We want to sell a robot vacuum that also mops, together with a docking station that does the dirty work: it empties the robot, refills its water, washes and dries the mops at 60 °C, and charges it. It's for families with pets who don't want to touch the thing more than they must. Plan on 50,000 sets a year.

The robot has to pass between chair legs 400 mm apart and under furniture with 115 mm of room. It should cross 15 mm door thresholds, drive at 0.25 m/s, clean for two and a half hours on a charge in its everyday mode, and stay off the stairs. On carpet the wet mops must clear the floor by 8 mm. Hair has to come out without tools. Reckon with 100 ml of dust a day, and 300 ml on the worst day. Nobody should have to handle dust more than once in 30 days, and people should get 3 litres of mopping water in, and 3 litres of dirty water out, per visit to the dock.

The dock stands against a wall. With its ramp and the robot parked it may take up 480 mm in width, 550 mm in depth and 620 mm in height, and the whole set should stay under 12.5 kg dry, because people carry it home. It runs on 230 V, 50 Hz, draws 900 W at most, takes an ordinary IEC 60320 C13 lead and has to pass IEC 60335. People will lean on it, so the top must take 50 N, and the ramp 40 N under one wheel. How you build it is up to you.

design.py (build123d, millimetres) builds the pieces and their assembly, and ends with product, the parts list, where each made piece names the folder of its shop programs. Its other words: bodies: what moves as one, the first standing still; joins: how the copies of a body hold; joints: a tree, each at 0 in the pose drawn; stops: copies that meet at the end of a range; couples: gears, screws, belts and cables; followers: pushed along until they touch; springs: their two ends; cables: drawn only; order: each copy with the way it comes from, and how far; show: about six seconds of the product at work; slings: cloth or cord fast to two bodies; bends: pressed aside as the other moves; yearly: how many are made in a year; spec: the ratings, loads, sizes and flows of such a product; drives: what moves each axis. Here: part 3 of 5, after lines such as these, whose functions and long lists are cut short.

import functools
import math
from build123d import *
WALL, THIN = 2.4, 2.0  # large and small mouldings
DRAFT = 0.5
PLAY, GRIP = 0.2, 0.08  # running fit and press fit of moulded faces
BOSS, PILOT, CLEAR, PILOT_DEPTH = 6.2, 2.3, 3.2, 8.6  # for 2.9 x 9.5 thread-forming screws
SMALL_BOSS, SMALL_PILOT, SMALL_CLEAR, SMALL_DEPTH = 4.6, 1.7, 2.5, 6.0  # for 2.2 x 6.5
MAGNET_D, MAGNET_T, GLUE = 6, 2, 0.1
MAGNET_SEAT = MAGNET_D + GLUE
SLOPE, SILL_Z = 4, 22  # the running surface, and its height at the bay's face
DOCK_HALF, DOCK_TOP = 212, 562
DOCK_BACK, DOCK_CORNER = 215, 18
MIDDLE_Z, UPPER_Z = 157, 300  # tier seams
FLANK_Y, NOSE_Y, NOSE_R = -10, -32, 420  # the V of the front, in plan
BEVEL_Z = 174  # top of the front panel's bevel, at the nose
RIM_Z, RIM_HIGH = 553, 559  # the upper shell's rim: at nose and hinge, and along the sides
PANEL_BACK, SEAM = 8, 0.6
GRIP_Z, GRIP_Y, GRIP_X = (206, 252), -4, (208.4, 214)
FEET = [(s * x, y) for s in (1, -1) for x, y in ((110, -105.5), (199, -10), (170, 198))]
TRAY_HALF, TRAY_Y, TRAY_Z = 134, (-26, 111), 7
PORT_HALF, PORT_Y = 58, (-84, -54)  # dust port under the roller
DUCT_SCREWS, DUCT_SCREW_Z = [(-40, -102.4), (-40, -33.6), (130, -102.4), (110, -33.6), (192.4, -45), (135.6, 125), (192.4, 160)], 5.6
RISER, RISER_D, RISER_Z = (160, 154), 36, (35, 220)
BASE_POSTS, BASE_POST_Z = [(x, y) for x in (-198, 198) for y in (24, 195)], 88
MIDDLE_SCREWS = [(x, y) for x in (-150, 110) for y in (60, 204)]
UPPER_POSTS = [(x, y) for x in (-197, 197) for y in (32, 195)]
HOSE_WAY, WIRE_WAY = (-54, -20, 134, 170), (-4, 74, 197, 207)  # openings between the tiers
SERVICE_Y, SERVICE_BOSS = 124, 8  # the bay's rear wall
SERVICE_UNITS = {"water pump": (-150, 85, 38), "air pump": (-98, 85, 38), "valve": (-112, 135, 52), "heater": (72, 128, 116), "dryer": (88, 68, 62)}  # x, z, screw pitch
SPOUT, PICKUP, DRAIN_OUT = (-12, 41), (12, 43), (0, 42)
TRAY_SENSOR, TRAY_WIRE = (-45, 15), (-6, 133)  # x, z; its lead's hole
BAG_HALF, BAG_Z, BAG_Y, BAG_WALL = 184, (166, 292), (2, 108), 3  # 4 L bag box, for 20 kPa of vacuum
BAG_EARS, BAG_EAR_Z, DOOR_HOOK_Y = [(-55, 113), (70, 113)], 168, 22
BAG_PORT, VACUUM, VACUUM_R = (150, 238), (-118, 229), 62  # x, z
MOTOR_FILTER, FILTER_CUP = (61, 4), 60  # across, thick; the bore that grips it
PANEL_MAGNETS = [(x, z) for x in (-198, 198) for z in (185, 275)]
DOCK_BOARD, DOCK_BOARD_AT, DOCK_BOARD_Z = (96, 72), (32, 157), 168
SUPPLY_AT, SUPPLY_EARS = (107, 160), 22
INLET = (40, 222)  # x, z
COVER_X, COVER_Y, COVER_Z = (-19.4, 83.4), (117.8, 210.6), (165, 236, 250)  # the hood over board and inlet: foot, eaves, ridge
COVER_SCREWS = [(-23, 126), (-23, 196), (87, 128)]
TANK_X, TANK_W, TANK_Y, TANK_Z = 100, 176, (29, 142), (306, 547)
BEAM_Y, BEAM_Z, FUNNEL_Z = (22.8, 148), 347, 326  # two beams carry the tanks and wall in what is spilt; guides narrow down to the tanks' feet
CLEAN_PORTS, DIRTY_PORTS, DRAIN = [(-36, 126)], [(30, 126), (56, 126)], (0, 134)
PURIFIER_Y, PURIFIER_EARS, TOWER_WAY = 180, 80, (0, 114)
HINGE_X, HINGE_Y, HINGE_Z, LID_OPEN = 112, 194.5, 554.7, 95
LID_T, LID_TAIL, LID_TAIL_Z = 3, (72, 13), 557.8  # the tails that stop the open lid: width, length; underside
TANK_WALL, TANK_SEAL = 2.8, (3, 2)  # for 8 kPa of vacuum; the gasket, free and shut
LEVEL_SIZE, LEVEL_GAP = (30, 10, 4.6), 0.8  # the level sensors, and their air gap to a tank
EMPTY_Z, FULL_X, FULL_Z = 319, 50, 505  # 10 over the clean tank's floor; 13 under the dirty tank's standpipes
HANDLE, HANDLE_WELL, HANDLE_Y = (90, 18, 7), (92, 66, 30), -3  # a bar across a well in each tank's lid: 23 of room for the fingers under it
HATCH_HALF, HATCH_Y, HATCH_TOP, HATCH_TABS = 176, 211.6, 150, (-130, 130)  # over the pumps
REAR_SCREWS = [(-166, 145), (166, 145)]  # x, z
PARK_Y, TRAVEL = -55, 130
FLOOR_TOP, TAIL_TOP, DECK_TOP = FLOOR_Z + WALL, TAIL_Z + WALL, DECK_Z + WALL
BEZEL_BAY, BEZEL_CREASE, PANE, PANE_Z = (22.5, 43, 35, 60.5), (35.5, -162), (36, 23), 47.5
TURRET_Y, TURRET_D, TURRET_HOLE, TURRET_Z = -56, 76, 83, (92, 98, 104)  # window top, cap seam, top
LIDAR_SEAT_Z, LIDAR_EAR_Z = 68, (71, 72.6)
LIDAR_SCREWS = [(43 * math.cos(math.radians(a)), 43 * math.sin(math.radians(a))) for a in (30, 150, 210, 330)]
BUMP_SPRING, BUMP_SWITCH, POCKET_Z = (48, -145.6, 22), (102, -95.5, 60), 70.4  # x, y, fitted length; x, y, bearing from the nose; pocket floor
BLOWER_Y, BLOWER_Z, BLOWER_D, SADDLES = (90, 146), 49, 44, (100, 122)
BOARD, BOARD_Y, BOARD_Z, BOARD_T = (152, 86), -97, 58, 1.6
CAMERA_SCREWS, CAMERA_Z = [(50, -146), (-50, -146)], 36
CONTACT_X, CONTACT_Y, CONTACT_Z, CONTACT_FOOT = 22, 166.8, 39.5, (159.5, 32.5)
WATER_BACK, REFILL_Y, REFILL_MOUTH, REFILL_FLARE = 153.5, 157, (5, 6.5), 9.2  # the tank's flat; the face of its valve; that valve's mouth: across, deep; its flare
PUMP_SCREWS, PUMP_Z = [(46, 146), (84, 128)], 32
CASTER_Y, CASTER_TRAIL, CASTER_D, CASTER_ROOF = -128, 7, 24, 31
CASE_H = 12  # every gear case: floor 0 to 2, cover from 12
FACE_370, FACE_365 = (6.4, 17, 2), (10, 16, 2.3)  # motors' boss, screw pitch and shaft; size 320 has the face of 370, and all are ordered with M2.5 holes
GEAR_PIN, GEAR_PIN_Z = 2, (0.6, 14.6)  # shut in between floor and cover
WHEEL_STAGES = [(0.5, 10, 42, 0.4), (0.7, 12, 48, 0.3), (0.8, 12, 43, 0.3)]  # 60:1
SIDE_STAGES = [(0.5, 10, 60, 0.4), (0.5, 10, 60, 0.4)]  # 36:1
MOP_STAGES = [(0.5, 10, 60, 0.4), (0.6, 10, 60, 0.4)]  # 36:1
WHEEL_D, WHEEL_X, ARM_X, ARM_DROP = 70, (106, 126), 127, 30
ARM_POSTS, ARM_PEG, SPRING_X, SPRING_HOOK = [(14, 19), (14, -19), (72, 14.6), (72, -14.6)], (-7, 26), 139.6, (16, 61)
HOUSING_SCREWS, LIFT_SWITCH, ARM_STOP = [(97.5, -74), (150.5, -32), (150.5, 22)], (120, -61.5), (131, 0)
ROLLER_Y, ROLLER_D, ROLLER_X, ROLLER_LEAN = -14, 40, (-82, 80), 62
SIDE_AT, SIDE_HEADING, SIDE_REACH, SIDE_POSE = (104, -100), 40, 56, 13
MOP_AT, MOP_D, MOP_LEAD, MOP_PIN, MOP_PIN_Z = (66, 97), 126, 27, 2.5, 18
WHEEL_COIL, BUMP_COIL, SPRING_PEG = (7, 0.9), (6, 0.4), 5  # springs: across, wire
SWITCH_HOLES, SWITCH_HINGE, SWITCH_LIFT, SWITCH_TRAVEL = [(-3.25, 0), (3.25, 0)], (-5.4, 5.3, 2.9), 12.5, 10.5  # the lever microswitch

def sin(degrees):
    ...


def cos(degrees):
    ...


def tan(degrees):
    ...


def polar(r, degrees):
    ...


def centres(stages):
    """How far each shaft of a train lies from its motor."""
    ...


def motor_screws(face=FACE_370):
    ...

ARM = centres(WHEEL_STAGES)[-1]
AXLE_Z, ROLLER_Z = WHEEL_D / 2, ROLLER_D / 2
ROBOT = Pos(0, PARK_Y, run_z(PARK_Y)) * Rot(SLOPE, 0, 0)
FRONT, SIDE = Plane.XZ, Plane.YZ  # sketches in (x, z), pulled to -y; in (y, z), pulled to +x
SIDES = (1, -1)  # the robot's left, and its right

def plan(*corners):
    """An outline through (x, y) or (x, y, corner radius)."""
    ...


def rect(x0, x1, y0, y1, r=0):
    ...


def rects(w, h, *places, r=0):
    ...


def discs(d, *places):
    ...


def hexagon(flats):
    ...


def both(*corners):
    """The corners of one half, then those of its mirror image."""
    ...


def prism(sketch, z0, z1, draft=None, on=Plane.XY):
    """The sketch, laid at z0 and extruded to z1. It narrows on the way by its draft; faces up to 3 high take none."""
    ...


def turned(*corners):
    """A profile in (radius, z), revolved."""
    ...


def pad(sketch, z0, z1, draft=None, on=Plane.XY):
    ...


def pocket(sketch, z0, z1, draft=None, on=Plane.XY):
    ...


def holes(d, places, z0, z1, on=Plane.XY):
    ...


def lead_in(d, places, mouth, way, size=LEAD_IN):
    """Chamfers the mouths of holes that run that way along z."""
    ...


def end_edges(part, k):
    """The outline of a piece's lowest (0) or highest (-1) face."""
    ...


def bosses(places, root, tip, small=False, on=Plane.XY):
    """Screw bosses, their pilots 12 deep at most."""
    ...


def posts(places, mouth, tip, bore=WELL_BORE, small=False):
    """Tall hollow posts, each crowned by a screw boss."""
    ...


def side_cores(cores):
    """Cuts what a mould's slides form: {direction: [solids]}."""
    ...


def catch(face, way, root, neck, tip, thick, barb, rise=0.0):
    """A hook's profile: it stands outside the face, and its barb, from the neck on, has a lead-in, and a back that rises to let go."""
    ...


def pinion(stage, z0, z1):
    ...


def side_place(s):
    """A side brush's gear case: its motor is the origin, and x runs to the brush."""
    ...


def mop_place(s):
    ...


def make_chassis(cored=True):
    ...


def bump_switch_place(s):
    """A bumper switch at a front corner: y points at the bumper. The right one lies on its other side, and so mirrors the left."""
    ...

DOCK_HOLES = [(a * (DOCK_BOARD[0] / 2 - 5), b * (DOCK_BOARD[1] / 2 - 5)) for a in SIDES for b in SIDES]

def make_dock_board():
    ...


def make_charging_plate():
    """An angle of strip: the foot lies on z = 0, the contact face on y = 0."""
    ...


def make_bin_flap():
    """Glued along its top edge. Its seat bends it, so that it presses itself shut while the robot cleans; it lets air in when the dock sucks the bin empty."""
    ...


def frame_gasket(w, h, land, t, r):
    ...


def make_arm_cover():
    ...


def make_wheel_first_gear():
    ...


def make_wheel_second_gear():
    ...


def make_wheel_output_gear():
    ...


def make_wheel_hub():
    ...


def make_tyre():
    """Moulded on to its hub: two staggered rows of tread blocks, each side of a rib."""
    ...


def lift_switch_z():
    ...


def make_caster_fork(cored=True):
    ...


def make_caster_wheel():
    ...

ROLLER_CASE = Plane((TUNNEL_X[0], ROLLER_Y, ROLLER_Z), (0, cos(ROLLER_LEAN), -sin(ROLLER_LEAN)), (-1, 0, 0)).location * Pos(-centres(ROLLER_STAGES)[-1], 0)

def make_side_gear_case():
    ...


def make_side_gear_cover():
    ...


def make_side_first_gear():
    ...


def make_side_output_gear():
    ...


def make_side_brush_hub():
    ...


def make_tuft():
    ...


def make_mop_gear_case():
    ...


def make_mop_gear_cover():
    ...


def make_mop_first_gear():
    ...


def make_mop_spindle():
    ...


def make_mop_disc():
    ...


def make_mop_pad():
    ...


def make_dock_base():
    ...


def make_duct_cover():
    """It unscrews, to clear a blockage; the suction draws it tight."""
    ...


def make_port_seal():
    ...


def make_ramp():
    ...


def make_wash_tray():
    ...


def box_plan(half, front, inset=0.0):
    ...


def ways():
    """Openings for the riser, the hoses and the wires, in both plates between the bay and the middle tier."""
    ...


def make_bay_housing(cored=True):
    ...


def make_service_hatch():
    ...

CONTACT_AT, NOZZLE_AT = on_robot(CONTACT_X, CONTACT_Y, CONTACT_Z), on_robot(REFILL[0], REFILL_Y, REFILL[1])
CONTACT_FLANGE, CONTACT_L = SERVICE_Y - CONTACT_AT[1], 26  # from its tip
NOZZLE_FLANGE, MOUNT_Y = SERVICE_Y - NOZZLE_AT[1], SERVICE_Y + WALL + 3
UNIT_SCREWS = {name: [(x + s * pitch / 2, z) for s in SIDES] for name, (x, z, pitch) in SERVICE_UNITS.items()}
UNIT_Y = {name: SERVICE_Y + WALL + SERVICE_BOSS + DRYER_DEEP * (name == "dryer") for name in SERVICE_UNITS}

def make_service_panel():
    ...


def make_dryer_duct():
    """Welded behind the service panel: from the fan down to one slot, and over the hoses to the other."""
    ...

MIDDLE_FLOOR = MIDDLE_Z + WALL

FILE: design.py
def middle_cores():
    slots = rects(4, 100, *[(VACUUM[0] + s * (44 + 8 * k), VACUUM[1]) for s in SIDES for k in range(4)], r=1.8)  # beside the motor, so that no pin reaches it
    return {"+Y": [prism(slots + rects(27.5, 32, INLET, r=1.5), -DOCK_BACK + 6, -DOCK_BACK - 60, -DRAFT, FRONT)]}


def make_middle_shell(cored=True):
    top = UPPER_Z - SEAM
    with BuildPart() as shell:
        pad(box_plan(DOCK_HALF - 0.5, PANEL_BACK + 0.3), top, MIDDLE_Z)
        pocket(box_plan(DOCK_HALF - 0.5, -10, WALL), top, MIDDLE_FLOOR)
        posts(UPPER_POSTS, MIDDLE_Z, UPPER_Z, 9.4)
        pad(rects(300, 1.6, (0, 16)), MIDDLE_FLOOR, BAG_Z[0] + 0.1)  # carries the bag box
        bosses(BAG_EARS, MIDDLE_FLOOR, BAG_EAR_Z)
        bosses([(DOCK_BOARD_AT[0] + x, DOCK_BOARD_AT[1] + y) for x, y in DOCK_HOLES] + [(SUPPLY_AT[0] + s * SUPPLY_EARS, SUPPLY_AT[1]) for s in SIDES],
               MIDDLE_FLOOR, DOCK_BOARD_Z)
        bosses(COVER_SCREWS, MIDDLE_FLOOR, COVER_Z[0], small=True)
        pad(rect(WIRE_WAY[0] - 1.6, WIRE_WAY[1] + 1.6, WIRE_WAY[2] - 1.6, WIRE_WAY[3] + 1.6, 5.6), MIDDLE_FLOOR, MIDDLE_FLOOR + 3)  # kerb: drips leave by the hoses' way
        pocket(ways(), MIDDLE_Z, MIDDLE_FLOOR + 3)
        holes(CLEAR, MIDDLE_SCREWS, MIDDLE_Z, MIDDLE_FLOOR)
        if cored:
            side_cores(middle_cores())
    return shell.part


def make_board_cover():
    """A hood over the board and the inlet. Its roof sheds drips toward the hoses' way, and the leads leave through slots in its skirt."""
    (x0, x1), (y0, y1), (foot, eaves, ridge) = COVER_X, COVER_Y, COVER_Z

    def block(inset):
        gable = plan((x0 - 1, foot), (x1 + 1, foot), (x1 + 1, ridge - inset), (x1 - 20, ridge - inset), (x0 - 1, eaves - inset))
        return prism(rect(x0 + inset, x1 - inset, y0 + inset, y1 - inset, 4 - inset), foot, ridge) & prism(gable, -y0 + 1, -y1 - 1, 0, FRONT)

    slot = lambda at, half, top: plan((at - half - 1.4, foot - 1), (at + half + 1.4, foot - 1), (at + half, top, 2), (at - half, top, 2))
    with BuildPart() as cover:
        add(block(0))
        pad(rects(10, 8, *COVER_SCREWS, r=3) - rect(x0 + 1, x1 - 1, y0, y1), foot, foot + THIN)
        add(block(THIN), mode=Mode.SUBTRACT)
        pocket(slot(INLET[0], 15, INLET[1] + 17), 5 - y1, -y1 - 1, 0, FRONT)
        pocket(slot(TOWER_WAY[0] + 5, 8, 192), -y0 - 5, 1 - y0, 0, FRONT)
        pocket(slot(180, 6, 206), x0 - 1, x0 + 5, 0, SIDE)  # to the vacuum motor
        pocket(slot(SUPPLY_AT[1] + 2, 13, 222), x1 - 5, x1 + 1, 0, SIDE)  # to the supply
        holes(SMALL_CLEAR, COVER_SCREWS, foot, foot + THIN)
    return cover.part


VACUUM_SCREWS = [(VACUUM[0] + x, VACUUM[1] + z) for x, z in (polar(VACUUM_R, a) for a in (45, 135, 225, 315))]
VACUUM_Y = BAG_Y[1] + 8


def bag_plan(inset=0.0):
    return rect(inset - BAG_HALF, BAG_HALF - inset, BAG_Z[0] + inset, BAG_Z[1] - inset, 8 - inset)


def make_bag_box():
    front, back, grille = -BAG_Y[0], -BAG_Y[1], -BAG_Y[1] - MOTOR_FILTER[1]
    with BuildPart() as box:
        pad(rect(-206, 206, MIDDLE_Z + 3.5, UPPER_Z - 3.5, 2), front, front - WALL, 0, FRONT)
        pad(bag_plan(), front - WALL, back, DRAFT, FRONT)
        pocket(bag_plan(BAG_WALL), front, back + BAG_WALL, DRAFT, FRONT)
        pad(rects(4.6, THIN, *[(s * (BAG_HALF + 1.7), sum(BAG_Z) / 2 + z) for s in SIDES for z in (-6, 6)]), front - WALL, -DOOR_HOOK_Y, DRAFT, FRONT)  # the door's hooks catch behind these
        pocket(rects(4.2, 20, *[(s * (BAG_HALF + 6.15), sum(BAG_Z) / 2) for s in SIDES]), front, front - WALL, 0, FRONT)
        pad(discs(34, BAG_PORT), back + BAG_WALL, back + 12, DRAFT, FRONT)  # spigot for the bag's collar
        pocket(discs(30, BAG_PORT), back + 12, back, -DRAFT, FRONT)
        pad(rects(1.6, 100, *[(VACUUM[0] + 12 * k, VACUUM[1]) for k in (-3, 3)]), back + BAG_WALL, back + 7, DRAFT, FRONT)  # keep the bag off the grille
        pad(discs(FILTER_CUP + 2 * WALL, VACUUM), back, grille, DRAFT, FRONT)  # cup for the motor filter; its floor is the grille
        pocket(discs(FILTER_CUP, VACUUM), back + BAG_WALL, grille + BAG_WALL, DRAFT, FRONT)
        pocket(rects(6, 44, *[(VACUUM[0] + 9 * k, VACUUM[1]) for k in range(-2, 3)], r=2.8), grille + BAG_WALL, grille, 0, FRONT)
        bosses(VACUUM_SCREWS, back, -VACUUM_Y, on=FRONT)
        pad(rects(12, WALL, *[(x, BAG_EAR_Z + WALL / 2 - 0.04) for x, _ in BAG_EARS]), back, back - 9.5, DRAFT, FRONT)  # forked ears
        pocket(Sketch([plan((x - 1.6, y - 1.6, 1.5), (x + 1.6, y - 1.6, 1.5), (x + 1.7, y + 6), (x - 1.7, y + 6)).face() for x, y in BAG_EARS]), BAG_EAR_Z - 1,
               BAG_EAR_Z + 4, 0)
        pad(discs(MAGNET_D + 3.6, *PANEL_MAGNETS), front - WALL, front - 3.8, 0, FRONT)
        holes(MAGNET_SEAT, PANEL_MAGNETS, front, front - MAGNET_T, FRONT)
        pad(rects(1.4, 30, (126.9, BAG_PORT[1]), (179.1, BAG_PORT[1])), back, back - 2, 0, FRONT)  # pilots of the manifold
    return box.part


def manifold_cores():
    return {"-Z": [prism(discs(RISER_D + 0.1, RISER), RISER_Z[1], 150, 0)]}


def make_manifold(cored=True):
    outline = lambda inset: rect(124 + inset, 182 - inset, BAG_PORT[1] - 23 + inset, BAG_PORT[1] + 23 - inset, 3 - inset)
    with BuildPart() as manifold:
        pad(outline(0), -BAG_Y[1], -RISER[1] - 23, DRAFT, FRONT)
        pocket(outline(THIN), -BAG_Y[1], -RISER[1] - 23 + THIN, DRAFT, FRONT)
        if cored:
            side_cores(manifold_cores())
    return manifold.part


def tube(d, wall, length):
    with BuildPart() as pipe:
        pad(discs(d) - discs(d - 2 * wall), 0, length, 0)
    return pipe.part


def make_riser():
    return tube(RISER_D, 2, RISER_Z[1] - RISER_Z[0])


def make_vacuum_gasket():
    return tube(84, 8, 12)


def make_motor_filter():
    """Open-cell foam, 45 pores an inch. It keeps fluff and grit out of the vacuum motor if the bag is missing or torn, and is plucked out for rinsing."""
    with BuildPart() as foam:
        pad(discs(MOTOR_FILTER[0]), 0, MOTOR_FILTER[1], 0)
    return foam.part


def make_bag_door():
    middle, face = sum(BAG_Z) / 2, BAG_HALF + 4.1
    with BuildPart() as door:
        pad(bag_plan(-4) + rects(2 * face + 5, 30, (0, middle), r=2), -0.6, 1.8, 0, FRONT)
        pad(bag_plan(BAG_WALL + PLAY) - bag_plan(BAG_WALL + 1.7), -0.6, -6, DRAFT, FRONT)  # plug
        pad(rects(1.6, BAG_Z[1] - BAG_Z[0], *[(27.5 * k, middle) for k in range(-6, 7)]), 1.8, 9.8, DRAFT, FRONT)  # ribs against the vacuum
        pad(rects(48, 1.8, (0, middle)), 1.8, 16, DRAFT, FRONT)  # handle
        for s in SIDES:  # two catches: their sloped backs hold three times the gasket's push, and let go when the handle is pulled
            add(prism(catch(s * face, s, 0.6, DOOR_HOOK_Y - 0.15, DOOR_HOOK_Y + 4, 2.3, 1.05, 0.6), *BAG_Z, 0) & prism(rects(400, 18, (0, middle)), -0.6, -30,
                    DRAFT, FRONT))
            pocket(rect(*sorted((s * (face - 1.5), s * (face + 0.45))), middle - 10, middle + 10), 1.8, 0.15 - DOOR_HOOK_Y, 1, FRONT)
    return door.part


def make_door_gasket():
    return frame_gasket(2 * (BAG_HALF - BAG_WALL), BAG_Z[1] - BAG_Z[0] - 2 * BAG_WALL, 5, 2, 8 - BAG_WALL)


def tower_plan(inset=0.0):
    return both((0, NOSE_Y + inset, NOSE_R - inset), (DOCK_HALF - inset, FLANK_Y + 0.9 * inset, DOCK_CORNER - inset),
                (DOCK_HALF - inset, DOCK_BACK - inset, DOCK_CORNER - inset))


def make_front_cover():
    rise = (BEVEL_Z - MIDDLE_Z) / (NOSE_Y + 3)
    top = UPPER_Z - SEAM

    def block(inset, back):
        foot = MIDDLE_Z + 0.3 + inset
        side = plan((back, foot), (0.3 * inset, foot + 0.1), (-40, foot + 0.2 * inset - 40 * rise), (-40, top - inset - 0.45), (back, top - inset))
        return prism(tower_plan(0.6 + inset), MIDDLE_Z - 1, UPPER_Z, 0) & prism(side, -220, 220, 0, SIDE)

    with BuildPart() as cover:
        add(block(0, PANEL_BACK))
        add(block(WALL, PANEL_BACK + 1), mode=Mode.SUBTRACT)
        add(prism(discs(MAGNET_D + 3.2, *PANEL_MAGNETS) - discs(MAGNET_SEAT, *PANEL_MAGNETS), -BAG_Y[0], 14, -DRAFT, FRONT) & block(1, PANEL_BACK))
        pocket(plan((GRIP_Y, GRIP_Z[0] + 0.1), (PANEL_BACK + 1, GRIP_Z[0] - 0.05), (PANEL_BACK + 1, GRIP_Z[1] + 0.05), (GRIP_Y, GRIP_Z[1] - 0.1)),
               GRIP_X[0] - 6, 220, 0, SIDE)
    return cover.part


def make_cover_grip():
    (x0, x1), (z0, z1) = GRIP_X, GRIP_Z
    with BuildPart() as grip:
        pad(plan((x0, z0 + 0.1), (DOCK_HALF - 0.5, z0 + 0.1), (x1, z0 + 6), (x1, z1 - 6), (DOCK_HALF - 0.5, z1 - 0.1), (x0, z1 - 0.1)), -GRIP_Y,
            -PANEL_BACK, DRAFT, FRONT)
        pocket(rect(x0 + 1.7, x1 - 1.7, z0 + 5, z1 - 5, 0.6), -PANEL_BACK, -GRIP_Y - THIN, DRAFT, FRONT)
    return grip.part


# ================================================================ dock: upper tier
UPPER_FLOOR = UPPER_Z + WALL
TANKS = [(s * TANK_X, sum(TANK_Y) / 2) for s in (-1, 1)]  # clean, dirty


def rim_profile(z, gap=0.0):
    """What lies between the upper shell's rim and the height z, with a gap near the hinge."""
    return plan((-40, RIM_Z - 2), (0, RIM_HIGH), (150 + 8 * gap, RIM_HIGH), (185, RIM_Z + gap), (230, RIM_Z + gap), (230, z), (-40, z))


def upper_cores():
    return {"+Y": [prism(rects(4, 40, *[(8 * k, z) for k in range(-7, 8) for z in (345, 410)], r=1.8), -DOCK_BACK + 6, -DOCK_BACK - 60, -DRAFT, FRONT)]}


def tank_lean(z):
    """How far a tank's wall has drawn in from its rim."""
    return (TANK_Z[1] - z) * tan(DRAFT)


def tank_guide(face, way, long):
    """A fin's profile outside a tank's wall: it leads the foot in from 6 off, and leaves it 0.4 of play."""
    edge = lambda z, off: (face + way * (off - tank_lean(z)), z)
    return plan(edge(UPPER_Z + 1, 0.4), edge(FUNNEL_Z, 0.4), edge(BEAM_Z - 1, 6.4), (face + way * (long - 0.4), BEAM_Z - 1), (face + way * long, UPPER_Z + 1))


EMPTY_X = TANK_W / 2 - TANK_X - tank_lean(UPPER_FLOOR) + LEVEL_GAP + LEVEL_SIZE[2]  # the foot of the wall that carries the clean tank's sensor


def make_upper_shell(cored=True):
    fins = lambda sketch: prism(sketch, UPPER_FLOOR, BEAM_Z)
    with BuildPart() as shell:
        pad(tower_plan(-1), RIM_HIGH + 1, UPPER_Z)
        pocket(tower_plan(WALL - 1), RIM_HIGH + 1, UPPER_FLOOR)
        pocket(rim_profile(580), -220, 220, 0, SIDE)
        add(fins(rects(430, 2.2, *[(0, y) for y in BEAM_Y])) & prism(tower_plan(), RIM_HIGH + 1, UPPER_Z))
        pad(rects(150, 1.6, *[(x, y) for x, _ in TANKS for y in (TANK_Y[0] + 5, TANK_Y[1] - 5)]), UPPER_FLOOR, TANK_Z[0])  # the tanks stand on these
        for y, way in zip(TANK_Y, (-1, 1)):
            add(prism(tank_guide(y, way, 6.2), -200, 200, 0, SIDE) & fins(rects(2, 30, *[(x + s * 55, y) for x, _ in TANKS for s in SIDES])))
        for x, way in [(x, way) for x, _ in TANKS for way in SIDES]:
            add(prism(tank_guide(x + way * TANK_W / 2, way, 13), 0, -150, 0, FRONT) & fins(rects(420, 2, (0, 56))))
        pad(rect(EMPTY_X, EMPTY_X + THIN, TANKS[0][1] - 17, TANKS[0][1] + 17), UPPER_FLOOR, FUNNEL_Z)
        bosses([(s * PURIFIER_EARS, PURIFIER_Y) for s in SIDES], UPPER_FLOOR, UPPER_FLOOR + PILOT_DEPTH)
        holes(CLEAR, UPPER_POSTS, UPPER_Z, UPPER_FLOOR)
        holes(8 + PLAY, CLEAN_PORTS + DIRTY_PORTS + [DRAIN], UPPER_Z, UPPER_FLOOR)
        pad(discs(16.4, TOWER_WAY), UPPER_FLOOR, BEAM_Z)  # a chimney for the leads, as high as the beams
        pocket(discs(12.6, TOWER_WAY), UPPER_Z, BEAM_Z)
        if cored:
            side_cores(upper_cores())
    return shell.part


def tank_plan(out=0.0):
    return rects(TANK_W + 2 * out, TANK_Y[1] - TANK_Y[0] + 2 * out, r=14 + out)


def hinge_cores(d):
    at = discs(d, (HINGE_Y, HINGE_Z))
    return {"+X": [prism(at, HINGE_X - 14, 280, 0, SIDE)], "-X": [prism(at, 14 - HINGE_X, -280, 0, SIDE)]}


def tank_frame_cores():
    return hinge_cores(3)


def dock_lid_cores():
    return hinge_cores(3 + PLAY)


def at_hinges(width, offsets, y0, y1):
    return Sketch([rect(s * HINGE_X + d - width / 2, s * HINGE_X + d + width / 2, y0, y1).face() for s in SIDES for d in offsets])


def tail_y(z):
    """The face that a tail of the open lid lies on."""
    return HINGE_Y + (LID_TAIL_Z - HINGE_Z) / sin(LID_OPEN) + (HINGE_Z - z) / tan(LID_OPEN)


OPENING, COLLAR = 5.8, 7.6  # round each tank
FULL_Y = TANK_Y[1] + OPENING - (RIM_Z - FULL_Z) * tan(DRAFT)  # the face that carries the dirty tank's sensor

def make_tank_frame(cored=True):
    inset = WALL - 1 + (RIM_HIGH + 1 - RIM_Z) * tan(DRAFT) + 0.12
    openings = lambda out: Sketch([(Pos(*p) * tank_plan(out)).face() for p in TANKS])
    cheek = plan((HINGE_Y - 2.9, RIM_Z - 1), (HINGE_Y + 2.9, RIM_Z - 1), (HINGE_Y + 2.85, HINGE_Z + 2.85, 2.8), (HINGE_Y - 2.85, HINGE_Z + 2.85, 2.8))
    under, low, slot = RIM_Z - WALL, RIM_Z - 13, LID_TAIL[0] + 1
    with BuildPart() as frame:
        pad(tower_plan(inset), RIM_Z, RIM_Z - 14)
        pocket(tower_plan(inset + THIN), RIM_Z - 14, under)
        pad(openings(COLLAR), under, RIM_Z - 20)  # collars that guide the tanks
        tab, nose = FULL_Z - LEVEL_SIZE[1] / 2 - 2, FULL_Y - LEVEL_SIZE[2] - 0.2  # a tab for the sensor, between two ribs that fend the tank off it
        pad(rect(FULL_X - 19, FULL_X + 19, TANK_Y[1], TANK_Y[1] + COLLAR - (under - RIM_Z + 20) * tan(DRAFT)), RIM_Z - 20, tab)
        pocket(openings(OPENING), RIM_Z, tab)
        fender = plan((nose - 0.2, tab), (FULL_Y + 1, tab), (FULL_Y + 1, FULL_Z + 21), (nose, FULL_Z + 6))
        add(prism(fender, 0, 100, 0, SIDE) & prism(rects(1.8, 20, *[(FULL_X + s * 16.6, FULL_Y) for s in SIDES]), tab, RIM_Z))
        holes(7, UPPER_POSTS + [(s * PURIFIER_EARS, PURIFIER_Y) for s in SIDES], under, RIM_Z)  # for the screwdriver
        # each hinge: a stop wall on ribs, a slot for the lid's tail, two cheeks
        ribs_from = TANK_Y[1] + COLLAR - 0.8
        pad(at_hinges(slot + 4, [0], HINGE_Y - 0.8, HINGE_Y + 5) + at_hinges(2.4, (-24, -9, 9, 24), ribs_from, HINGE_Y) + at_hinges(THIN,
                (-slot / 2 - 1.2, slot / 2 + 1.2), ribs_from, DOCK_BACK - inset - 1), under, low)
        add(prism(plan((tail_y(low - 1), low - 1), (HINGE_Y + 15.7, low - 1), (HINGE_Y + 15.5, RIM_Z), (tail_y(RIM_Z), RIM_Z)), -200, 200, 0,
                  SIDE) & prism(at_hinges(slot, [0], 180, 220), RIM_Z, low - 1, -DRAFT), mode=Mode.SUBTRACT)
        pocket(at_hinges(12.5, [0], HINGE_Y - 4, HINGE_Y + 5), RIM_Z, under)
        add(prism(cheek, -200, 200, 0, SIDE) & prism(at_hinges(5.6, (-9.1, 9.1), 180, 220), RIM_Z - 1, DOCK_TOP))
        if cored:
            side_cores(tank_frame_cores())
    return frame.part


def make_dock_lid(cored=True):
    under, edge = DOCK_TOP - LID_T, HINGE_Y + 0.5
    lug = plan((HINGE_Y - 3.45, DOCK_TOP - 1), (HINGE_Y - 3.4, HINGE_Z - 3.4, 3.3), (HINGE_Y + 3.4, HINGE_Z - 3.4, 3.3), (HINGE_Y + 3.45, DOCK_TOP - 1))
    with BuildPart() as lid:
        pad(tower_plan(-1), RIM_Z - 3, DOCK_TOP)
        chamfer(lid.faces().sort_by(Axis.Z)[-1].edges(), 1)
        pocket(tower_plan(WALL - 1), RIM_Z - 3, under)
        pocket(rim_profile(540, 0.6), -220, 220, 0, SIDE)  # it lands on the rim's front and sides
        pocket(plan((HINGE_Y - 4.5, 540), (230, 540), (230, 570), (edge, 570), (edge, under), (HINGE_Y - 4.1, under)), -220, 220, 0, SIDE)
        pad(at_hinges(LID_TAIL[0], [0], HINGE_Y - 30, HINGE_Y + LID_TAIL[1]), DOCK_TOP, LID_TAIL_Z)
        pad(rects(380, 1.8, *[(0, y) for y in (10, 65, 120)]), under, under - 4)  # ribs
        add(prism(lug, -200, 200, 0, SIDE) & prism(at_hinges(12, [0], 180, 220), DOCK_TOP - 1, RIM_Z - 3))
        if cored:
            side_cores(dock_lid_cores())
    return lid.part


TANK_H, LEDGE, LEDGE_H = TANK_Z[1] - TANK_Z[0], 2.2, 20  # the ledge that the lid's latches grip: wide, under the rim
SILVER_AT, SILVER_Z, STANDPIPE_L = (-40, 0), 16, TANK_H - 32


def tank(ports):
    pad(tank_plan(), TANK_H, 0)
    pad(tank_plan(LEDGE), TANK_H - LEDGE_H, TANK_H - LEDGE_H + WALL)
    pad(tank_plan(0.3), TANK_H - LEDGE_H + WALL, TANK_H)
    pocket(tank_plan(-TANK_WALL), TANK_H, TANK_WALL)
    pad(discs(17.6, *ports), TANK_WALL, 12)
    holes(14 - GRIP, ports, TANK_WALL, 12)
    holes(10, ports, 0, TANK_WALL)
    lead_in(10, ports, 0, 1, 0.8)


def make_clean_tank():
    with BuildPart() as box:
        ports = [(x - TANKS[0][0], y - TANKS[0][1]) for x, y in CLEAN_PORTS]
        tank(ports)
        pocket(rects(20, 6, *ports), 12, TANK_WALL)  # the valve's side ports drain the tank to its floor
        pad(discs(12.4, SILVER_AT), TANK_WALL, SILVER_Z)
        pocket(discs(5, SILVER_AT), SILVER_Z, TANK_WALL)
        pocket(rects(3, 12, (0, (TANK_Y[1] - TANK_Y[0]) / 2)), TANK_H, TANK_H - 2)  # lets air in under the gasket
    return box.part


def make_dirty_tank():
    with BuildPart() as box:
        tank([(x - TANKS[1][0], y - TANKS[1][1]) for x, y in DIRTY_PORTS])
    return box.part


def make_standpipe():
    return tube(14, 2, STANDPIPE_L)


def make_tank_gasket():
    """Closed-cell foam, stretched round the lid's lip."""
    inset = TANK_WALL + 0.6
    return frame_gasket(TANK_W - 2 * inset, TANK_Y[1] - TANK_Y[0] - 2 * inset, 4.5, TANK_SEAL[0], 14 - inset)


def make_tank_lid():
    """z = 0 lies on the gasket."""
    face, neck, (long, wide, deep) = TANK_W / 2 + LEDGE + 0.3, -TANK_SEAL[1] - LEDGE_H, HANDLE_WELL
    barbs = lambda width: rects(220, width, (0, -16), (0, 16))
    with BuildPart() as lid:
        pad(tank_plan(OPENING - 1), 0, THIN)
        pad(tank_plan(-TANK_WALL - 0.3) - tank_plan(-TANK_WALL - 1.9), 0, -5)
        pad(rects(long + 2 * THIN, wide + 2 * THIN, (0, HANDLE_Y), r=12), 0, -deep)
        pocket(rects(long, wide, (0, HANDLE_Y), r=10), THIN, THIN - deep)
        for s in SIDES:  # a wide latch with two square barbs, each under a window; they lie 1.9 under the ledge, and carry the full tank
            x = lambda out: s * (face + out)
            add(prism(plan((x(0), 0), (x(THIN), 0), (x(THIN - 0.3), neck - 9), (x(0.3), neck - 9)), -40, 40, 0, FRONT) & prism(rects(220, 50), 0, neck - 10))
            add(prism(plan((x(1), neck), (x(-LEDGE), neck), (x(-LEDGE), neck - 0.8), (x(1), neck - 7)), -40, 40, 0, FRONT) & prism(barbs(12), 0, neck - 10))
            pocket(barbs(13) & rect(*sorted((x(-LEDGE - 0.5), x(0.75))), -40, 40), THIN, neck, 1)
    return lid.part


def make_tank_handle():
    """A trough with a round belly; its flat ends, on z = 0, are welded to the lid."""
    long, wide, deep = HANDLE
    with BuildPart() as handle:
        pad(rects(long, wide, r=5), 0, -deep, 2)
        fillet(end_edges(handle, 0), 3.5)
        pad(rects(long + 28, wide + 1, r=4), 0, THIN)
        pocket(rects(long - 2 * THIN, wide - 2 * THIN, r=3), THIN, THIN - deep, 2)
        fillet(handle.faces().filter_by(Plane.XY).sort_by(Axis.Z)[1].edges(), 1.5)
    return handle.part


# ================================================================ bought parts
def make_screw(d, length, head, high, pointed=True):
    """A pan head with a cross recess, bearing on z = 0."""
    with BuildPart() as screw:
        tip = [(0.1 * d, -length), (d / 2, 0.8 * d - length)] if pointed else [(0.38 * d, -length), (d / 2, 0.3 - length)]
        add(turned((0, -length), *tip, (d / 2, 0), (head / 2, 0), (head / 2, 0.55 * high), (0.33 * head, high), (0, high)))
        pocket(rects(0.55 * head, 0.14 * head) + rects(0.14 * head, 0.55 * head), high, 0.45 * high, 0)
    return screw.part


def make_pin(d, length):
    with BuildPart() as pin:
        Cylinder(d / 2, length, align=(Align.CENTER, Align.CENTER, Align.MIN))
        chamfer(pin.edges().filter_by(GeomType.CIRCLE), 0.2)
    return pin.part


def make_knurled_pin(length):
    """A 3 mm pin with a straight knurl at its upper end."""
    with BuildPart() as pin:
        add(make_pin(3, length))
        pad(discs(3.1), length - 3.4, length - 0.4)
    return pin.part


def make_thin_nut():
    with BuildPart() as nut:
        pad(hexagon(13) - discs(8), 0, 4, 0)
    return nut.part


def make_o_ring():
    with BuildPart() as ring:
        Torus(3.75, 0.75)
    return ring.part


def make_foot():
    with BuildPart() as foot:
        pad(discs(10), 0, -2, 20)
    return foot.part


def make_motor(d, length, encoder=0, face=FACE_370):
    """A brushed motor's can: the mounting face is z = 0."""
    with BuildPart() as can:
        pad(discs(d), 0, -length, 0)
        chamfer(can.edges().filter_by(GeomType.CIRCLE), 0.6)
        pad(discs(face[0]), 0, 1.5)
        if encoder:
            pad(discs(22), -length, -length - 1.6)
            pad(discs(14), -length - 1.6, -length - encoder, 0)
        else:
            pad(discs(face[0]) + rects(2, 0.5, (0, 9), (0, -9)), -length, -length - 2)
        holes(2.5, motor_screws(face), 0, -3.6)
        holes(face[2] + 0.06, [(0, 0)], 1.5, 3 - length)
    return can.part


def make_rotor(z0, z1, face=FACE_370):
    """Its shaft, with the brass pinion that it is sold with."""
    with BuildPart() as rotor:
        pad(discs(face[2]), -14, z0, 0)
        pinion(WHEEL_STAGES[0], z0, z1)
    return rotor.part


def make_switch_case():
    with BuildPart() as case:
        pad(rect(-6.4, 6.4, -1.5, 5), 0, 5.8, 0)
        pad(rects(0.5, 3.5, (-5.08, -3.25), (0, -3.25), (5.08, -3.25)), 2.3, 3.5)
        holes(2, SWITCH_HOLES, 0, 5.8)
        holes(1.3, [SWITCH_HINGE[:2]], 1.2, 4.6)
    return case.part


def make_switch_lever():
    with BuildPart() as lever:
        pad(discs(1.2) + rect(0, 10.8, -0.15, 0.15), -1.6, 1.6, 0)
    return lever.part


def make_lidar_base():
    with BuildPart() as base:
        pad(discs(68), LIDAR_SEAT_Z + 0.2, 78, 0)
        pad(Sketch([(Rot(0, 0, math.degrees(math.atan2(y, x))) * rect(30, 46.5, -4, 4, 3.4)).face() for x, y in LIDAR_SCREWS]), *LIDAR_EAR_Z)
        holes(CLEAR, LIDAR_SCREWS, *LIDAR_EAR_Z)
        holes(30.1, [(0, 0)], 78, 71)
    return base.part


def make_lidar_head():
    with BuildPart() as head:
        pad(discs(62), 78.4, 97, 2)
        pad(discs(30), 78.4, 71.1, 0)
        holes(8, [(-13, 87), (13, 87)], 22, 32, FRONT)  # laser and lens
    return head.part


def make_camera():
    with BuildPart() as camera:
        pad(rect(-44, 44, -153, -143, 1), CAMERA_Z, CAMERA_Z + 22, 0)
        pad(rect(-54, 54, -150, -142, 3), CAMERA_Z, CAMERA_Z + THIN)
        pad(discs(10, (0, PANE_Z)) + discs(6, (-39, PANE_Z), (39, PANE_Z)), 153, 154.5, 0, FRONT)
        holes(CLEAR, CAMERA_SCREWS, CAMERA_Z, CAMERA_Z + THIN)
    return camera.part


def make_block(w, d, h, r=1):
    with BuildPart() as block:
        pad(rects(w, d, r=r), 0, h, 0)
    return block.part


def make_cliff_sensor():
    with BuildPart() as sensor:
        pad(rects(14, 8), 0, 9, 0)
        holes(3.2, [(-2.8, 0), (2.8, 0)], 0, 2)
    return sensor.part


def make_blower():
    with BuildPart() as blower:
        length = BLOWER_Y[1] - BLOWER_Y[0]
        add(turned((13, 0), (BLOWER_D / 2, 0), (BLOWER_D / 2, 40), (15, 42), (15, length), (0, length), (0, 6), (5, 8), (13, 8)))
        pocket(discs(40) - discs(33), 42, 8, 0)  # diffuser
        pad(Sketch([(Rot(0, 0, 60 * k) * rect(15, 21, -0.6, 0.6)).face() for k in range(6)]), 12, 38, 0)
        pocket(discs(36) - discs(12), 6, 10, 0)  # impeller's room
    return blower.part


def make_filter():
    with BuildPart() as pleats:
        pad(rects(76.6, 44.6), 0, 11, 0)
        pocket(rects(1.6, 38, *[(3.2 * k, 0) for k in range(-10, 11)]), 11, 4, 0)
        pocket(rects(68, 38), 0, 3, 0)
    return pleats.part


def make_bracketed(pitch, body, high, z=0.0):
    """A unit on a two-hole bracket, which lies on z = 0."""
    with BuildPart() as unit:
        pad(rects(pitch + 8, 9, r=3), 0, THIN)
        pad(body, z, high, 0)
        holes(CLEAR, [(s * pitch / 2, 0) for s in SIDES], 0, THIN)
    return unit.part


def can_nipples(length, on, nipples):
    return [(8 - length / 2, at) if on == SIDE else (at, length / 2 - 8) for at in nipples]


NIPPLE = 7
CANS = {name: (SERVICE_UNITS[name][2], *size) for name, size in {  # diameter, length, how it lies, its hose nipples
    "water pump": (28, 64, FRONT, (-7, 7)), "air pump": (28, 64, FRONT, (-7, 7)), "valve": (24, 44, SIDE, (-8, 0, 8)),
    "heater": (28, 104, SIDE, (7, -7))}.items()}


def make_canned(pitch, d, length, on, nipples):
    """A pump, valve or heater: a can that lies on its bracket, with a square head."""
    with BuildPart() as unit:
        add(make_bracketed(pitch, rects(10, 9), 4))
        pad(discs(d, (0, d / 2 + 1)), -length / 2, length / 2, 0, on)
        pad(rects(d, d, (0, d / 2 + 1), r=1), -length / 2, 16 - length / 2, 0, on)
        pad(discs(5.4, *can_nipples(length, on, nipples)), d, d + 1 + NIPPLE, 0)
        holes(3.6, can_nipples(length, on, nipples), d - 4, d + 1 + NIPPLE)
    return unit.part


THERMISTOR = (30, 0, 29)  # its seat on the heater


def make_heater():
    with BuildPart() as heater:
        add(make_canned(*CANS["heater"]))
        pad(rects(10, 10, THERMISTOR[:2]), THERMISTOR[2] - 5, THERMISTOR[2], 0)
    return heater.part


def make_stepped(*steps, bore=0):
    """A round fitting: (diameter, from, to) for each step."""
    with BuildPart() as fitting:
        for d, z0, z1 in steps:
            pad(discs(d), z0, z1, 0)
        if bore:
            holes(bore, [(0, 0)], min(s[1] for s in steps), max(s[2] for s in steps))
    return fitting.part


def make_refill_valve():
    """z = 0 is its face; a flared mouth grips the dock's nozzle ahead of the duckbill."""
    across, deep = REFILL_MOUTH
    with BuildPart() as valve:
        add(make_stepped((10, -3.2, 0), (8, -10, -3.2), (9, -6.2, -4.9), bore=3))
        add(turned((0, 0), (REFILL_FLARE / 2, 0), (across / 2, -2.4), (across / 2, -deep), (0, -deep - 2.5)), mode=Mode.SUBTRACT)
    return valve.part


def make_refill_nozzle():
    """z = 0 lies in the face of the parked robot's valve."""
    across, deep = REFILL_MOUTH
    with BuildPart() as nozzle:
        add(make_stepped((across + 0.4, 0.5 - deep, 14), (8, 14, 33), (12, NOZZLE_FLANGE - 2, NOZZLE_FLANGE), (6, 33, 42), bore=3))
        chamfer(end_edges(nozzle, 0), 0.7)
    return nozzle.part


def make_coupling():
    with BuildPart() as coupling:
        add(make_stepped((5.4, -14, -5), (8, -5, WALL), (16, WALL, 5.6), (9.9, 5.6, 15), bore=3.6))
        chamfer(end_edges(coupling, -1), 1.5)
    return coupling.part


def make_tank_valve():
    with BuildPart() as valve:
        add(make_stepped((14, 0, 18), bore=10))
        pocket(rects(16, 5), 0.6, 8, 0)
    return valve.part


def make_harness_clip():
    """z = 0 sticks on the wall; the leads drop in from +y."""
    with BuildPart() as clip:
        pad(rects(6, 18), 0, 4.2, 0)
        pocket(rect(-4, 4, -7.6, 10), 0.5, 3.3, 0)
    return clip.part


def make_strainer():
    with BuildPart() as strainer:
        add(make_stepped((18, 0, 6), (5.4, 6, 11), bore=3.6))
        pocket(rects(20, 3) + rects(3, 20), 0, 1.5)
    return strainer.part


def make_vacuum_motor():
    ears = [(x - VACUUM[0], z - VACUUM[1]) for x, z in VACUUM_SCREWS]
    with BuildPart() as motor:
        add(turned((18, 0), (55, 0, 3), (55, 30, 3), (40, 34), (40, 70), (24, 76), (24, 88), (0, 88), (0, 14), (18, 14)))
        pad(Sketch([(Rot(0, 0, -math.degrees(math.atan2(z, x))) * rect(48, VACUUM_R + 4, -5, 5, 3.9)).face() for x, z in ears]), 0, THIN)
        holes(CLEAR, [(x, -z) for x, z in ears], 0, THIN)
        pocket(discs(96) - discs(20), 8, 14, 0)
        holes(8, [polar(45, a) for a in range(0, 360, 30)], 12, 34)  # outlets
    return motor.part


def make_bag():
    with BuildPart() as bag:
        pad(bag_plan(5.2), -7, -100, 0, FRONT)
        pocket(bag_plan(6), -7.8, -99.2, 0, FRONT)
        pad(discs(44, BAG_PORT), -99.2, -105, 0, FRONT)  # collar
        holes(33.2, [BAG_PORT], -99, -105, FRONT)
    return bag.part


def make_inlet():
    """IEC 60320 C14 with fuse drawer; z = 0 is the panel's outside."""
    with BuildPart() as inlet:
        pad(rects(31, 36, r=2), 0, 3)
        pad(rects(27.1, 31.6, r=2.3), 0, -24, 0)
        pocket(both((12.3, -3.3), (12.3, 8.3), (7.3, 13.3)), 3, -13.5, 0)
        pad(rects(2, 4, (-7, 3), (7, 3), (0, 7)), -13.5, 1.5, 0)
        pad(rects(0.8, 6.3, (-7, 3), (7, 3), (0, 7)), -24, -32, 0)
        pocket(rects(24, 8, (0, -10)) - rects(23, 7, (0, -10)), 3, 1.5)
        for s in SIDES:
            pad(plan((s * 13.3, -WALL - 0.1), (s * 14.5, -WALL - 0.1), (s * 13.3, -10)), -4, 4, 0, FRONT)
    return inlet.part


# ================================================================ where things stand
DOWN = Rot(180, 0, 0)
ALONG_X, ALONG_Y = Rot(0, 90, 0), Rot(-90, 0, 0)  # a part's z along +x, along +y
ARMS = [ROBOT * Plane((s * ARM_X, -ARM, AXLE_Z), (0, 1, 0), (s, 0, 0)).location for s in SIDES]
ROLLER_GEARS = ROBOT * ROLLER_CASE
ROLLER = ROBOT * Pos(ROLLER_X[0], ROLLER_Y, ROLLER_Z) * Plane((0, 0, 0), (0, cos(ROLLER_LEAN), -sin(ROLLER_LEAN)), (1, 0, 0)).location
SIDE_GEARS, MOP_GEARS = [ROBOT * side_place(s) for s in SIDES], [ROBOT * mop_place(s) for s in SIDES]
UPRIGHT_MOTOR = Pos(0, 0, CASE_H + THIN) * DOWN
CASTER = ROBOT * Pos(0, CASTER_Y, 0)
LIDAR = ROBOT * Pos(0, TURRET_Y, 0)
LIFT_SWITCHES = [ROBOT * Plane((s * LIFT_SWITCH[0] + SWITCH_HINGE[2], LIFT_SWITCH[1], lift_switch_z()), (0, 1, 0), (-1, 0, 0)).location for s in SIDES]
BUMP_SWITCHES = [ROBOT * bump_switch_place(s) for s in SIDES]
SPRING_FROM = ARM_PEG[0] + SPRING_PEG / 2 - ARM + PLAY
SPRING_L = SPRING_HOOK[0] - PLAY - SPRING_FROM
BUMP_SPRING_Z = POCKET_Z + 3.1
PUMP = ROBOT * Pos(*[(a + b) / 2 for a, b in zip(*PUMP_SCREWS)], PUMP_Z) * Rot(0, 0,
        math.degrees(math.atan2(PUMP_SCREWS[1][1] - PUMP_SCREWS[0][1], PUMP_SCREWS[1][0] - PUMP_SCREWS[0][0])))
UNITS = {name: Pos(x, UNIT_Y[name], z) * ALONG_Y for name, (x, z, _) in SERVICE_UNITS.items()}
LEVEL_SENSORS = [Pos(EMPTY_X, TANKS[0][1], UPPER_FLOOR) * Rot(0, DRAFT, 0) * Pos(0, 0, EMPTY_Z - UPPER_FLOOR) * Rot(90, -90, 0),  # clean tank empty
                 Pos(FULL_X, FULL_Y, FULL_Z) * Rot(90 - DRAFT, 0, 0),  # dirty tank full
                 Pos(TRAY_SENSOR[0], TRAY_Y[1] + WALL - (32 - TRAY_SENSOR[1]) * tan(DRAFT), TRAY_SENSOR[1]) * Rot(-90 - DRAFT, 0, 0)]  # wash tray full
BULKHEADS = CLEAN_PORTS + DIRTY_PORTS + [DRAIN]
HOSE_CLIPS = {**{f"Tank coupling-{k + 1}": [Pos(*p, UPPER_Z - 12)] for k, p in enumerate(BULKHEADS[:-1])}, "Well drain-1": [Pos(*DRAIN, UPPER_Z - 12)],
              **{copy: [UNITS[unit] * Pos(*p, CANS[unit][1] + 2) for p in can_nipples(*CANS[unit][2:])]
                 for copy, unit in (("Water pump-1", "water pump"), ("Water heater-1", "heater"), ("Water valve-1", "valve"))}}
FLOAT_RANGE = 5.6
HARNESS_CLIP = (20, 56.6)  # y, z: it holds the leads to the rear against the left wheel housing while the top goes on


def shaft(case, stages, k):
    return case * Pos(centres(stages)[k], 0)


def side_output(k):
    """A side brush's shaft."""
    step = 360 / SIDE_STAGES[1][2]
    return shaft(SIDE_GEARS[k], SIDE_STAGES, 2) * Rot(0, 0, -SIDES[k] * step * round((SIDE_HEADING + SIDE_POSE) / step))


def mop_axis(k):
    return shaft(MOP_GEARS[k], MOP_STAGES, 2)


def mop_floor(k):
    return mop_axis(k) * Pos(0, 0, -TAIL_TOP)


def over(places, z, frame=ROBOT, turn=Location()):
    return [frame * Pos(*p[:2], z) * turn for p in places]


if __name__ == "__main__":
    screw, small_screw, motor_screw = make_screw(2.9, 9.5, 5.5, 2.4), make_screw(2.2, 6.5, 4.2, 1.8), make_screw(2.5, 5, 5, 2.1, False)
    gear_pin, short_pin, magnet, washer = make_pin(GEAR_PIN, GEAR_PIN_Z[1] - GEAR_PIN_Z[0]), make_knurled_pin(12), make_pin(MAGNET_D,
            MAGNET_T), tube(9, 2.9, 0.8)
    rotor, switch_case, switch_lever = make_rotor(2.3, 6), make_switch_case(), make_switch_lever()
    arm_cover, wheel_motor, wheel_gears = make_arm_cover(), make_motor(24.4, 31, 6), (make_wheel_first_gear(), make_wheel_second_gear(),
            make_wheel_output_gear())
    bearing_outer, bearing_inner, wheel_hub, tyre, wheel_spring = tube(19, 3, 5), tube(12.9, 1.45,
            5), make_wheel_hub(), make_tyre(), tube(*WHEEL_COIL, SPRING_L)
    side_case, side_cover, side_first, side_last, side_motor = make_side_gear_case(), make_side_gear_cover(), make_side_first_gear(), make_side_output_gear(), make_motor(24.4, 18.5)
    brush_hub, tuft, bin_flap = make_side_brush_hub(), make_tuft(), make_bin_flap()
    mop_case, mop_cover, mop_first, mop_motor, mop_rotor = make_mop_gear_case(), make_mop_gear_cover(), make_mop_first_gear(), make_motor(24.4,
            31), make_rotor(8, 11.6)
    spindle, cross_pin, mop_disc, mop_pad, o_ring, mop_magnet = make_mop_spindle(), make_pin(MOP_PIN,
            16), make_mop_disc(), make_mop_pad(), make_o_ring(), make_pin(4, MAGNET_T)
    cliff_sensor, bump_spring, charging_plate, foot = make_cliff_sensor(), tube(*BUMP_COIL, BUMP_SPRING[2]), make_charging_plate(), make_foot()
    contact, contact_nut = make_stepped((4, 0.14, 8), (8, 8, CONTACT_L), (11, CONTACT_FLANGE - 1.5, CONTACT_FLANGE)), make_thin_nut()
    coupling, hinge_pin, hose_clip = make_coupling(), make_knurled_pin(24), tube(7.6, 1.1, 5)
    standpipe, tank_lid, tank_gasket, level_sensor = make_standpipe(), make_tank_lid(), make_tank_gasket(), make_block(*LEVEL_SIZE)
    tank_handle = make_tank_handle()
    assembly = Compound(children=[
        Location() * make_dock_base(),  # Dock base-1
        Location() * make_duct_cover(),  # Duct cover-1
        *[at * small_screw for at in over(DUCT_SCREWS, DUCT_SCREW_Z - THIN, Location(), DOWN)],  # Duct screw
        *[at * foot for at in over(FEET, 2, Location())],  # Foot
        Location() * make_ramp(),  # Ramp-1
        ROBOT * Pos(sum(ROLLER_X) / 2, (sum(PORT_Y) / 2 - PARK_Y) / cos(SLOPE), 0) * make_port_seal(),  # Port seal-1
        Location() * make_wash_tray(),  # Wash tray-1
        Pos(*RISER, RISER_Z[0]) * make_riser(),  # Riser-1
        Location() * make_service_panel(),  # Service panel-1
        Location() * make_dryer_duct(),  # Dryer duct-1
        *[Pos(s * CONTACT_X, *CONTACT_AT[1:]) * ALONG_Y * contact for s in SIDES],  # Charging contact
        *[Pos(s * CONTACT_X, MOUNT_Y, CONTACT_AT[2]) * ALONG_Y * contact_nut for s in SIDES],  # Contact nut
        Pos(0, SERVICE_Y - 1, CONTACT_AT[2]) * ALONG_Y * make_stepped((8, 0, 10)),  # Beacon-1
        Pos(*NOZZLE_AT) * ALONG_Y * make_refill_nozzle(),  # Refill nozzle-1
        Pos(PICKUP[0], TRAY_Y[1] - 14, TRAY_Z + THIN) * make_strainer(),  # Strainer-1
        UNITS["water pump"] * make_canned(*CANS["water pump"]),  # Water pump-1
        UNITS["air pump"] * make_canned(*CANS["air pump"]),  # Air pump-1
        UNITS["valve"] * make_canned(*CANS["valve"]),  # Water valve-1
        UNITS["heater"] * make_heater(),  # Water heater-1
        UNITS["heater"] * Pos(*THERMISTOR) * make_block(8, 8, 6),  # Thermistor-1
        UNITS["dryer"] * make_bracketed(SERVICE_UNITS["dryer"][2], rects(50, 50, r=4) - discs(44), 26, -SERVICE_BOSS),  # Dryer-1
        *[Pos(x, UNIT_Y[name] + THIN, z) * ALONG_Y * screw for name, pair in UNIT_SCREWS.items() for x, z in pair],  # Unit screw
        Location() * make_bay_housing(),  # Bay housing-1
        *[at * screw for at in over(BASE_POSTS, BASE_POST_Z + THIN, Location())],  # Bay screw
        Location() * make_service_hatch(),  # Service hatch-1
        *[Pos(x, HATCH_Y + WALL, z) * ALONG_Y * screw for x, z in REAR_SCREWS],  # Rear screw
        Location() * make_middle_shell(),  # Middle shell-1
        *[at * screw for at in over(MIDDLE_SCREWS, MIDDLE_FLOOR, Location())],  # Middle screw
        Pos(*DOCK_BOARD_AT, DOCK_BOARD_Z) * make_dock_board(),  # Dock board-1
        *[at * screw for at in over(DOCK_HOLES, DOCK_BOARD_Z + BOARD_T, Pos(*DOCK_BOARD_AT))],  # Dock board screw
        Pos(*SUPPLY_AT, DOCK_BOARD_Z) * make_bracketed(2 * SUPPLY_EARS, rects(30, 97, r=1), 99),  # Power supply-1
        *[Pos(SUPPLY_AT[0] + s * SUPPLY_EARS, SUPPLY_AT[1], DOCK_BOARD_Z + THIN) * screw for s in SIDES],  # Supply screw
        Pos(INLET[0], DOCK_BACK - 0.5 - (UPPER_Z - INLET[1] - 18) * tan(DRAFT), INLET[1]) * ALONG_Y * make_inlet(),  # Mains inlet-1
        Location() * make_board_cover(),  # Board cover-1
        *[at * small_screw for at in over(COVER_SCREWS, COVER_Z[0] + THIN, Location())],  # Board cover screw
        Location() * make_bag_box(),  # Bag box-1
        Location() * make_manifold(),  # Manifold-1
        Pos(VACUUM[0], BAG_Y[1] - 1, VACUUM[1]) * ALONG_Y * make_vacuum_gasket(),  # Vacuum gasket-1
        Pos(VACUUM[0], VACUUM_Y, VACUUM[1]) * ALONG_Y * make_vacuum_motor(),  # Vacuum motor-1
        *[Pos(x, VACUUM_Y + THIN, z) * ALONG_Y * screw for x, z in VACUUM_SCREWS],  # Vacuum screw
        *[at * screw for at in over(BAG_EARS, BAG_EAR_Z + WALL - 0.05, Location())],  # Bag box screw
        *[Pos(x, BAG_Y[0], z) * ALONG_Y * magnet for x, z in PANEL_MAGNETS],  # Box magnet
        Pos(VACUUM[0], BAG_Y[1] - BAG_WALL, VACUUM[1]) * ALONG_Y * make_motor_filter(),  # Motor filter-1
        Location() * make_bag(),  # Dust bag-1
        Location() * make_bag_door(),  # Bag door-1
        Pos(0, 0.6, sum(BAG_Z) / 2) * ALONG_Y * make_door_gasket(),  # Door gasket-1
        Location() * make_front_cover(),  # Front cover-1
        Location() * make_cover_grip(),  # Cover grip-1
        *[Pos(x, BAG_Y[0] - MAGNET_T, z) * ALONG_Y * magnet for x, z in PANEL_MAGNETS],  # Cover magnet
        Location() * make_upper_shell(),  # Upper shell-1
        *[at * screw for at in over(UPPER_POSTS, UPPER_FLOOR, Location())],  # Upper screw
        *[at * coupling for at in over(CLEAN_PORTS + DIRTY_PORTS, UPPER_Z, Location())],  # Tank coupling
        Pos(*DRAIN, UPPER_Z) * make_stepped((5.4, -14, -5), (8, -5, WALL), (14, WALL, WALL + 1.2), bore=3.6),  # Well drain-1
        *[at * contact_nut for at in over(BULKHEADS, UPPER_Z, Location(), DOWN)],  # Coupling nut
        *[at * hose_clip for places in HOSE_CLIPS.values() for at in places],  # Hose clip
        *[at * level_sensor for at in LEVEL_SENSORS],  # Level sensor
        Pos(0, PURIFIER_Y, UPPER_FLOOR + PILOT_DEPTH) * make_bracketed(2 * PURIFIER_EARS, rect(-66, 66, -16, 30, 4), 130),  # Plasma purifier-1
        *[Pos(s * PURIFIER_EARS, PURIFIER_Y, UPPER_FLOOR + PILOT_DEPTH + THIN) * screw for s in SIDES],  # Purifier screw
        Location() * make_tank_frame(),  # Tank frame-1
        Location() * make_dock_lid(),  # Dock lid-1
        *[Pos(s * (HINGE_X - 12), HINGE_Y, HINGE_Z) * Rot(0, s * 90, 0) * hinge_pin for s in SIDES],  # Hinge pin
        Pos(*TANKS[0], TANK_Z[0]) * make_clean_tank(),  # Clean tank-1
        Pos(*CLEAN_PORTS[0], TANK_Z[0] + TANK_WALL) * make_tank_valve(),  # Tank valve-1
        Pos(TANKS[0][0] + SILVER_AT[0], TANKS[0][1] + SILVER_AT[1], TANK_Z[0] + SILVER_Z) * make_stepped((6, -12, 0), (24, 0, 40)),  # Silver cartridge-1
        Pos(*TANKS[1], TANK_Z[0]) * make_dirty_tank(),  # Dirty tank-1
        *[at * standpipe for at in over(DIRTY_PORTS, TANK_Z[0] + TANK_WALL, Location())],  # Standpipe

        Pos(*DIRTY_PORTS[1], TANK_Z[0] + TANK_WALL + STANDPIPE_L) * make_stepped((10, -8, 0), (16, 0, 20), bore=6),  # Float valve-1
        Pos(*DIRTY_PORTS[0], TANK_Z[0] + TANK_WALL + STANDPIPE_L) * make_stepped((10.4, -8, 0), (15, 0, 4), (11, 4, 22), bore=6),  # Check valve-1
        *[at * tank_gasket for at in over(TANKS, TANK_Z[1] + TANK_SEAL[1] - TANK_SEAL[0], Location())],  # Tank gasket
        *[at * tank_lid for at in over(TANKS, TANK_Z[1] + TANK_SEAL[1], Location())],  # Tank lid
        *[at * tank_handle for at in over(TANKS, TANK_Z[1] + TANK_SEAL[1] + THIN, Pos(0, HANDLE_Y))],  # Tank handle

        ROBOT * make_chassis(),  # Chassis-1
        CASTER * make_caster_fork(),  # Caster fork-1
        CASTER * Pos(0, CASTER_TRAIL, CASTER_D / 2) * ALONG_X * make_caster_wheel(),  # Caster wheel-1
        CASTER * Pos(-10, CASTER_TRAIL, CASTER_D / 2) * ALONG_X * make_pin(3, 20),  # Caster axle-1
        CASTER * Pos(0, 0, 45.2) * tube(11, 3.65, 0.8),  # Caster washer-1
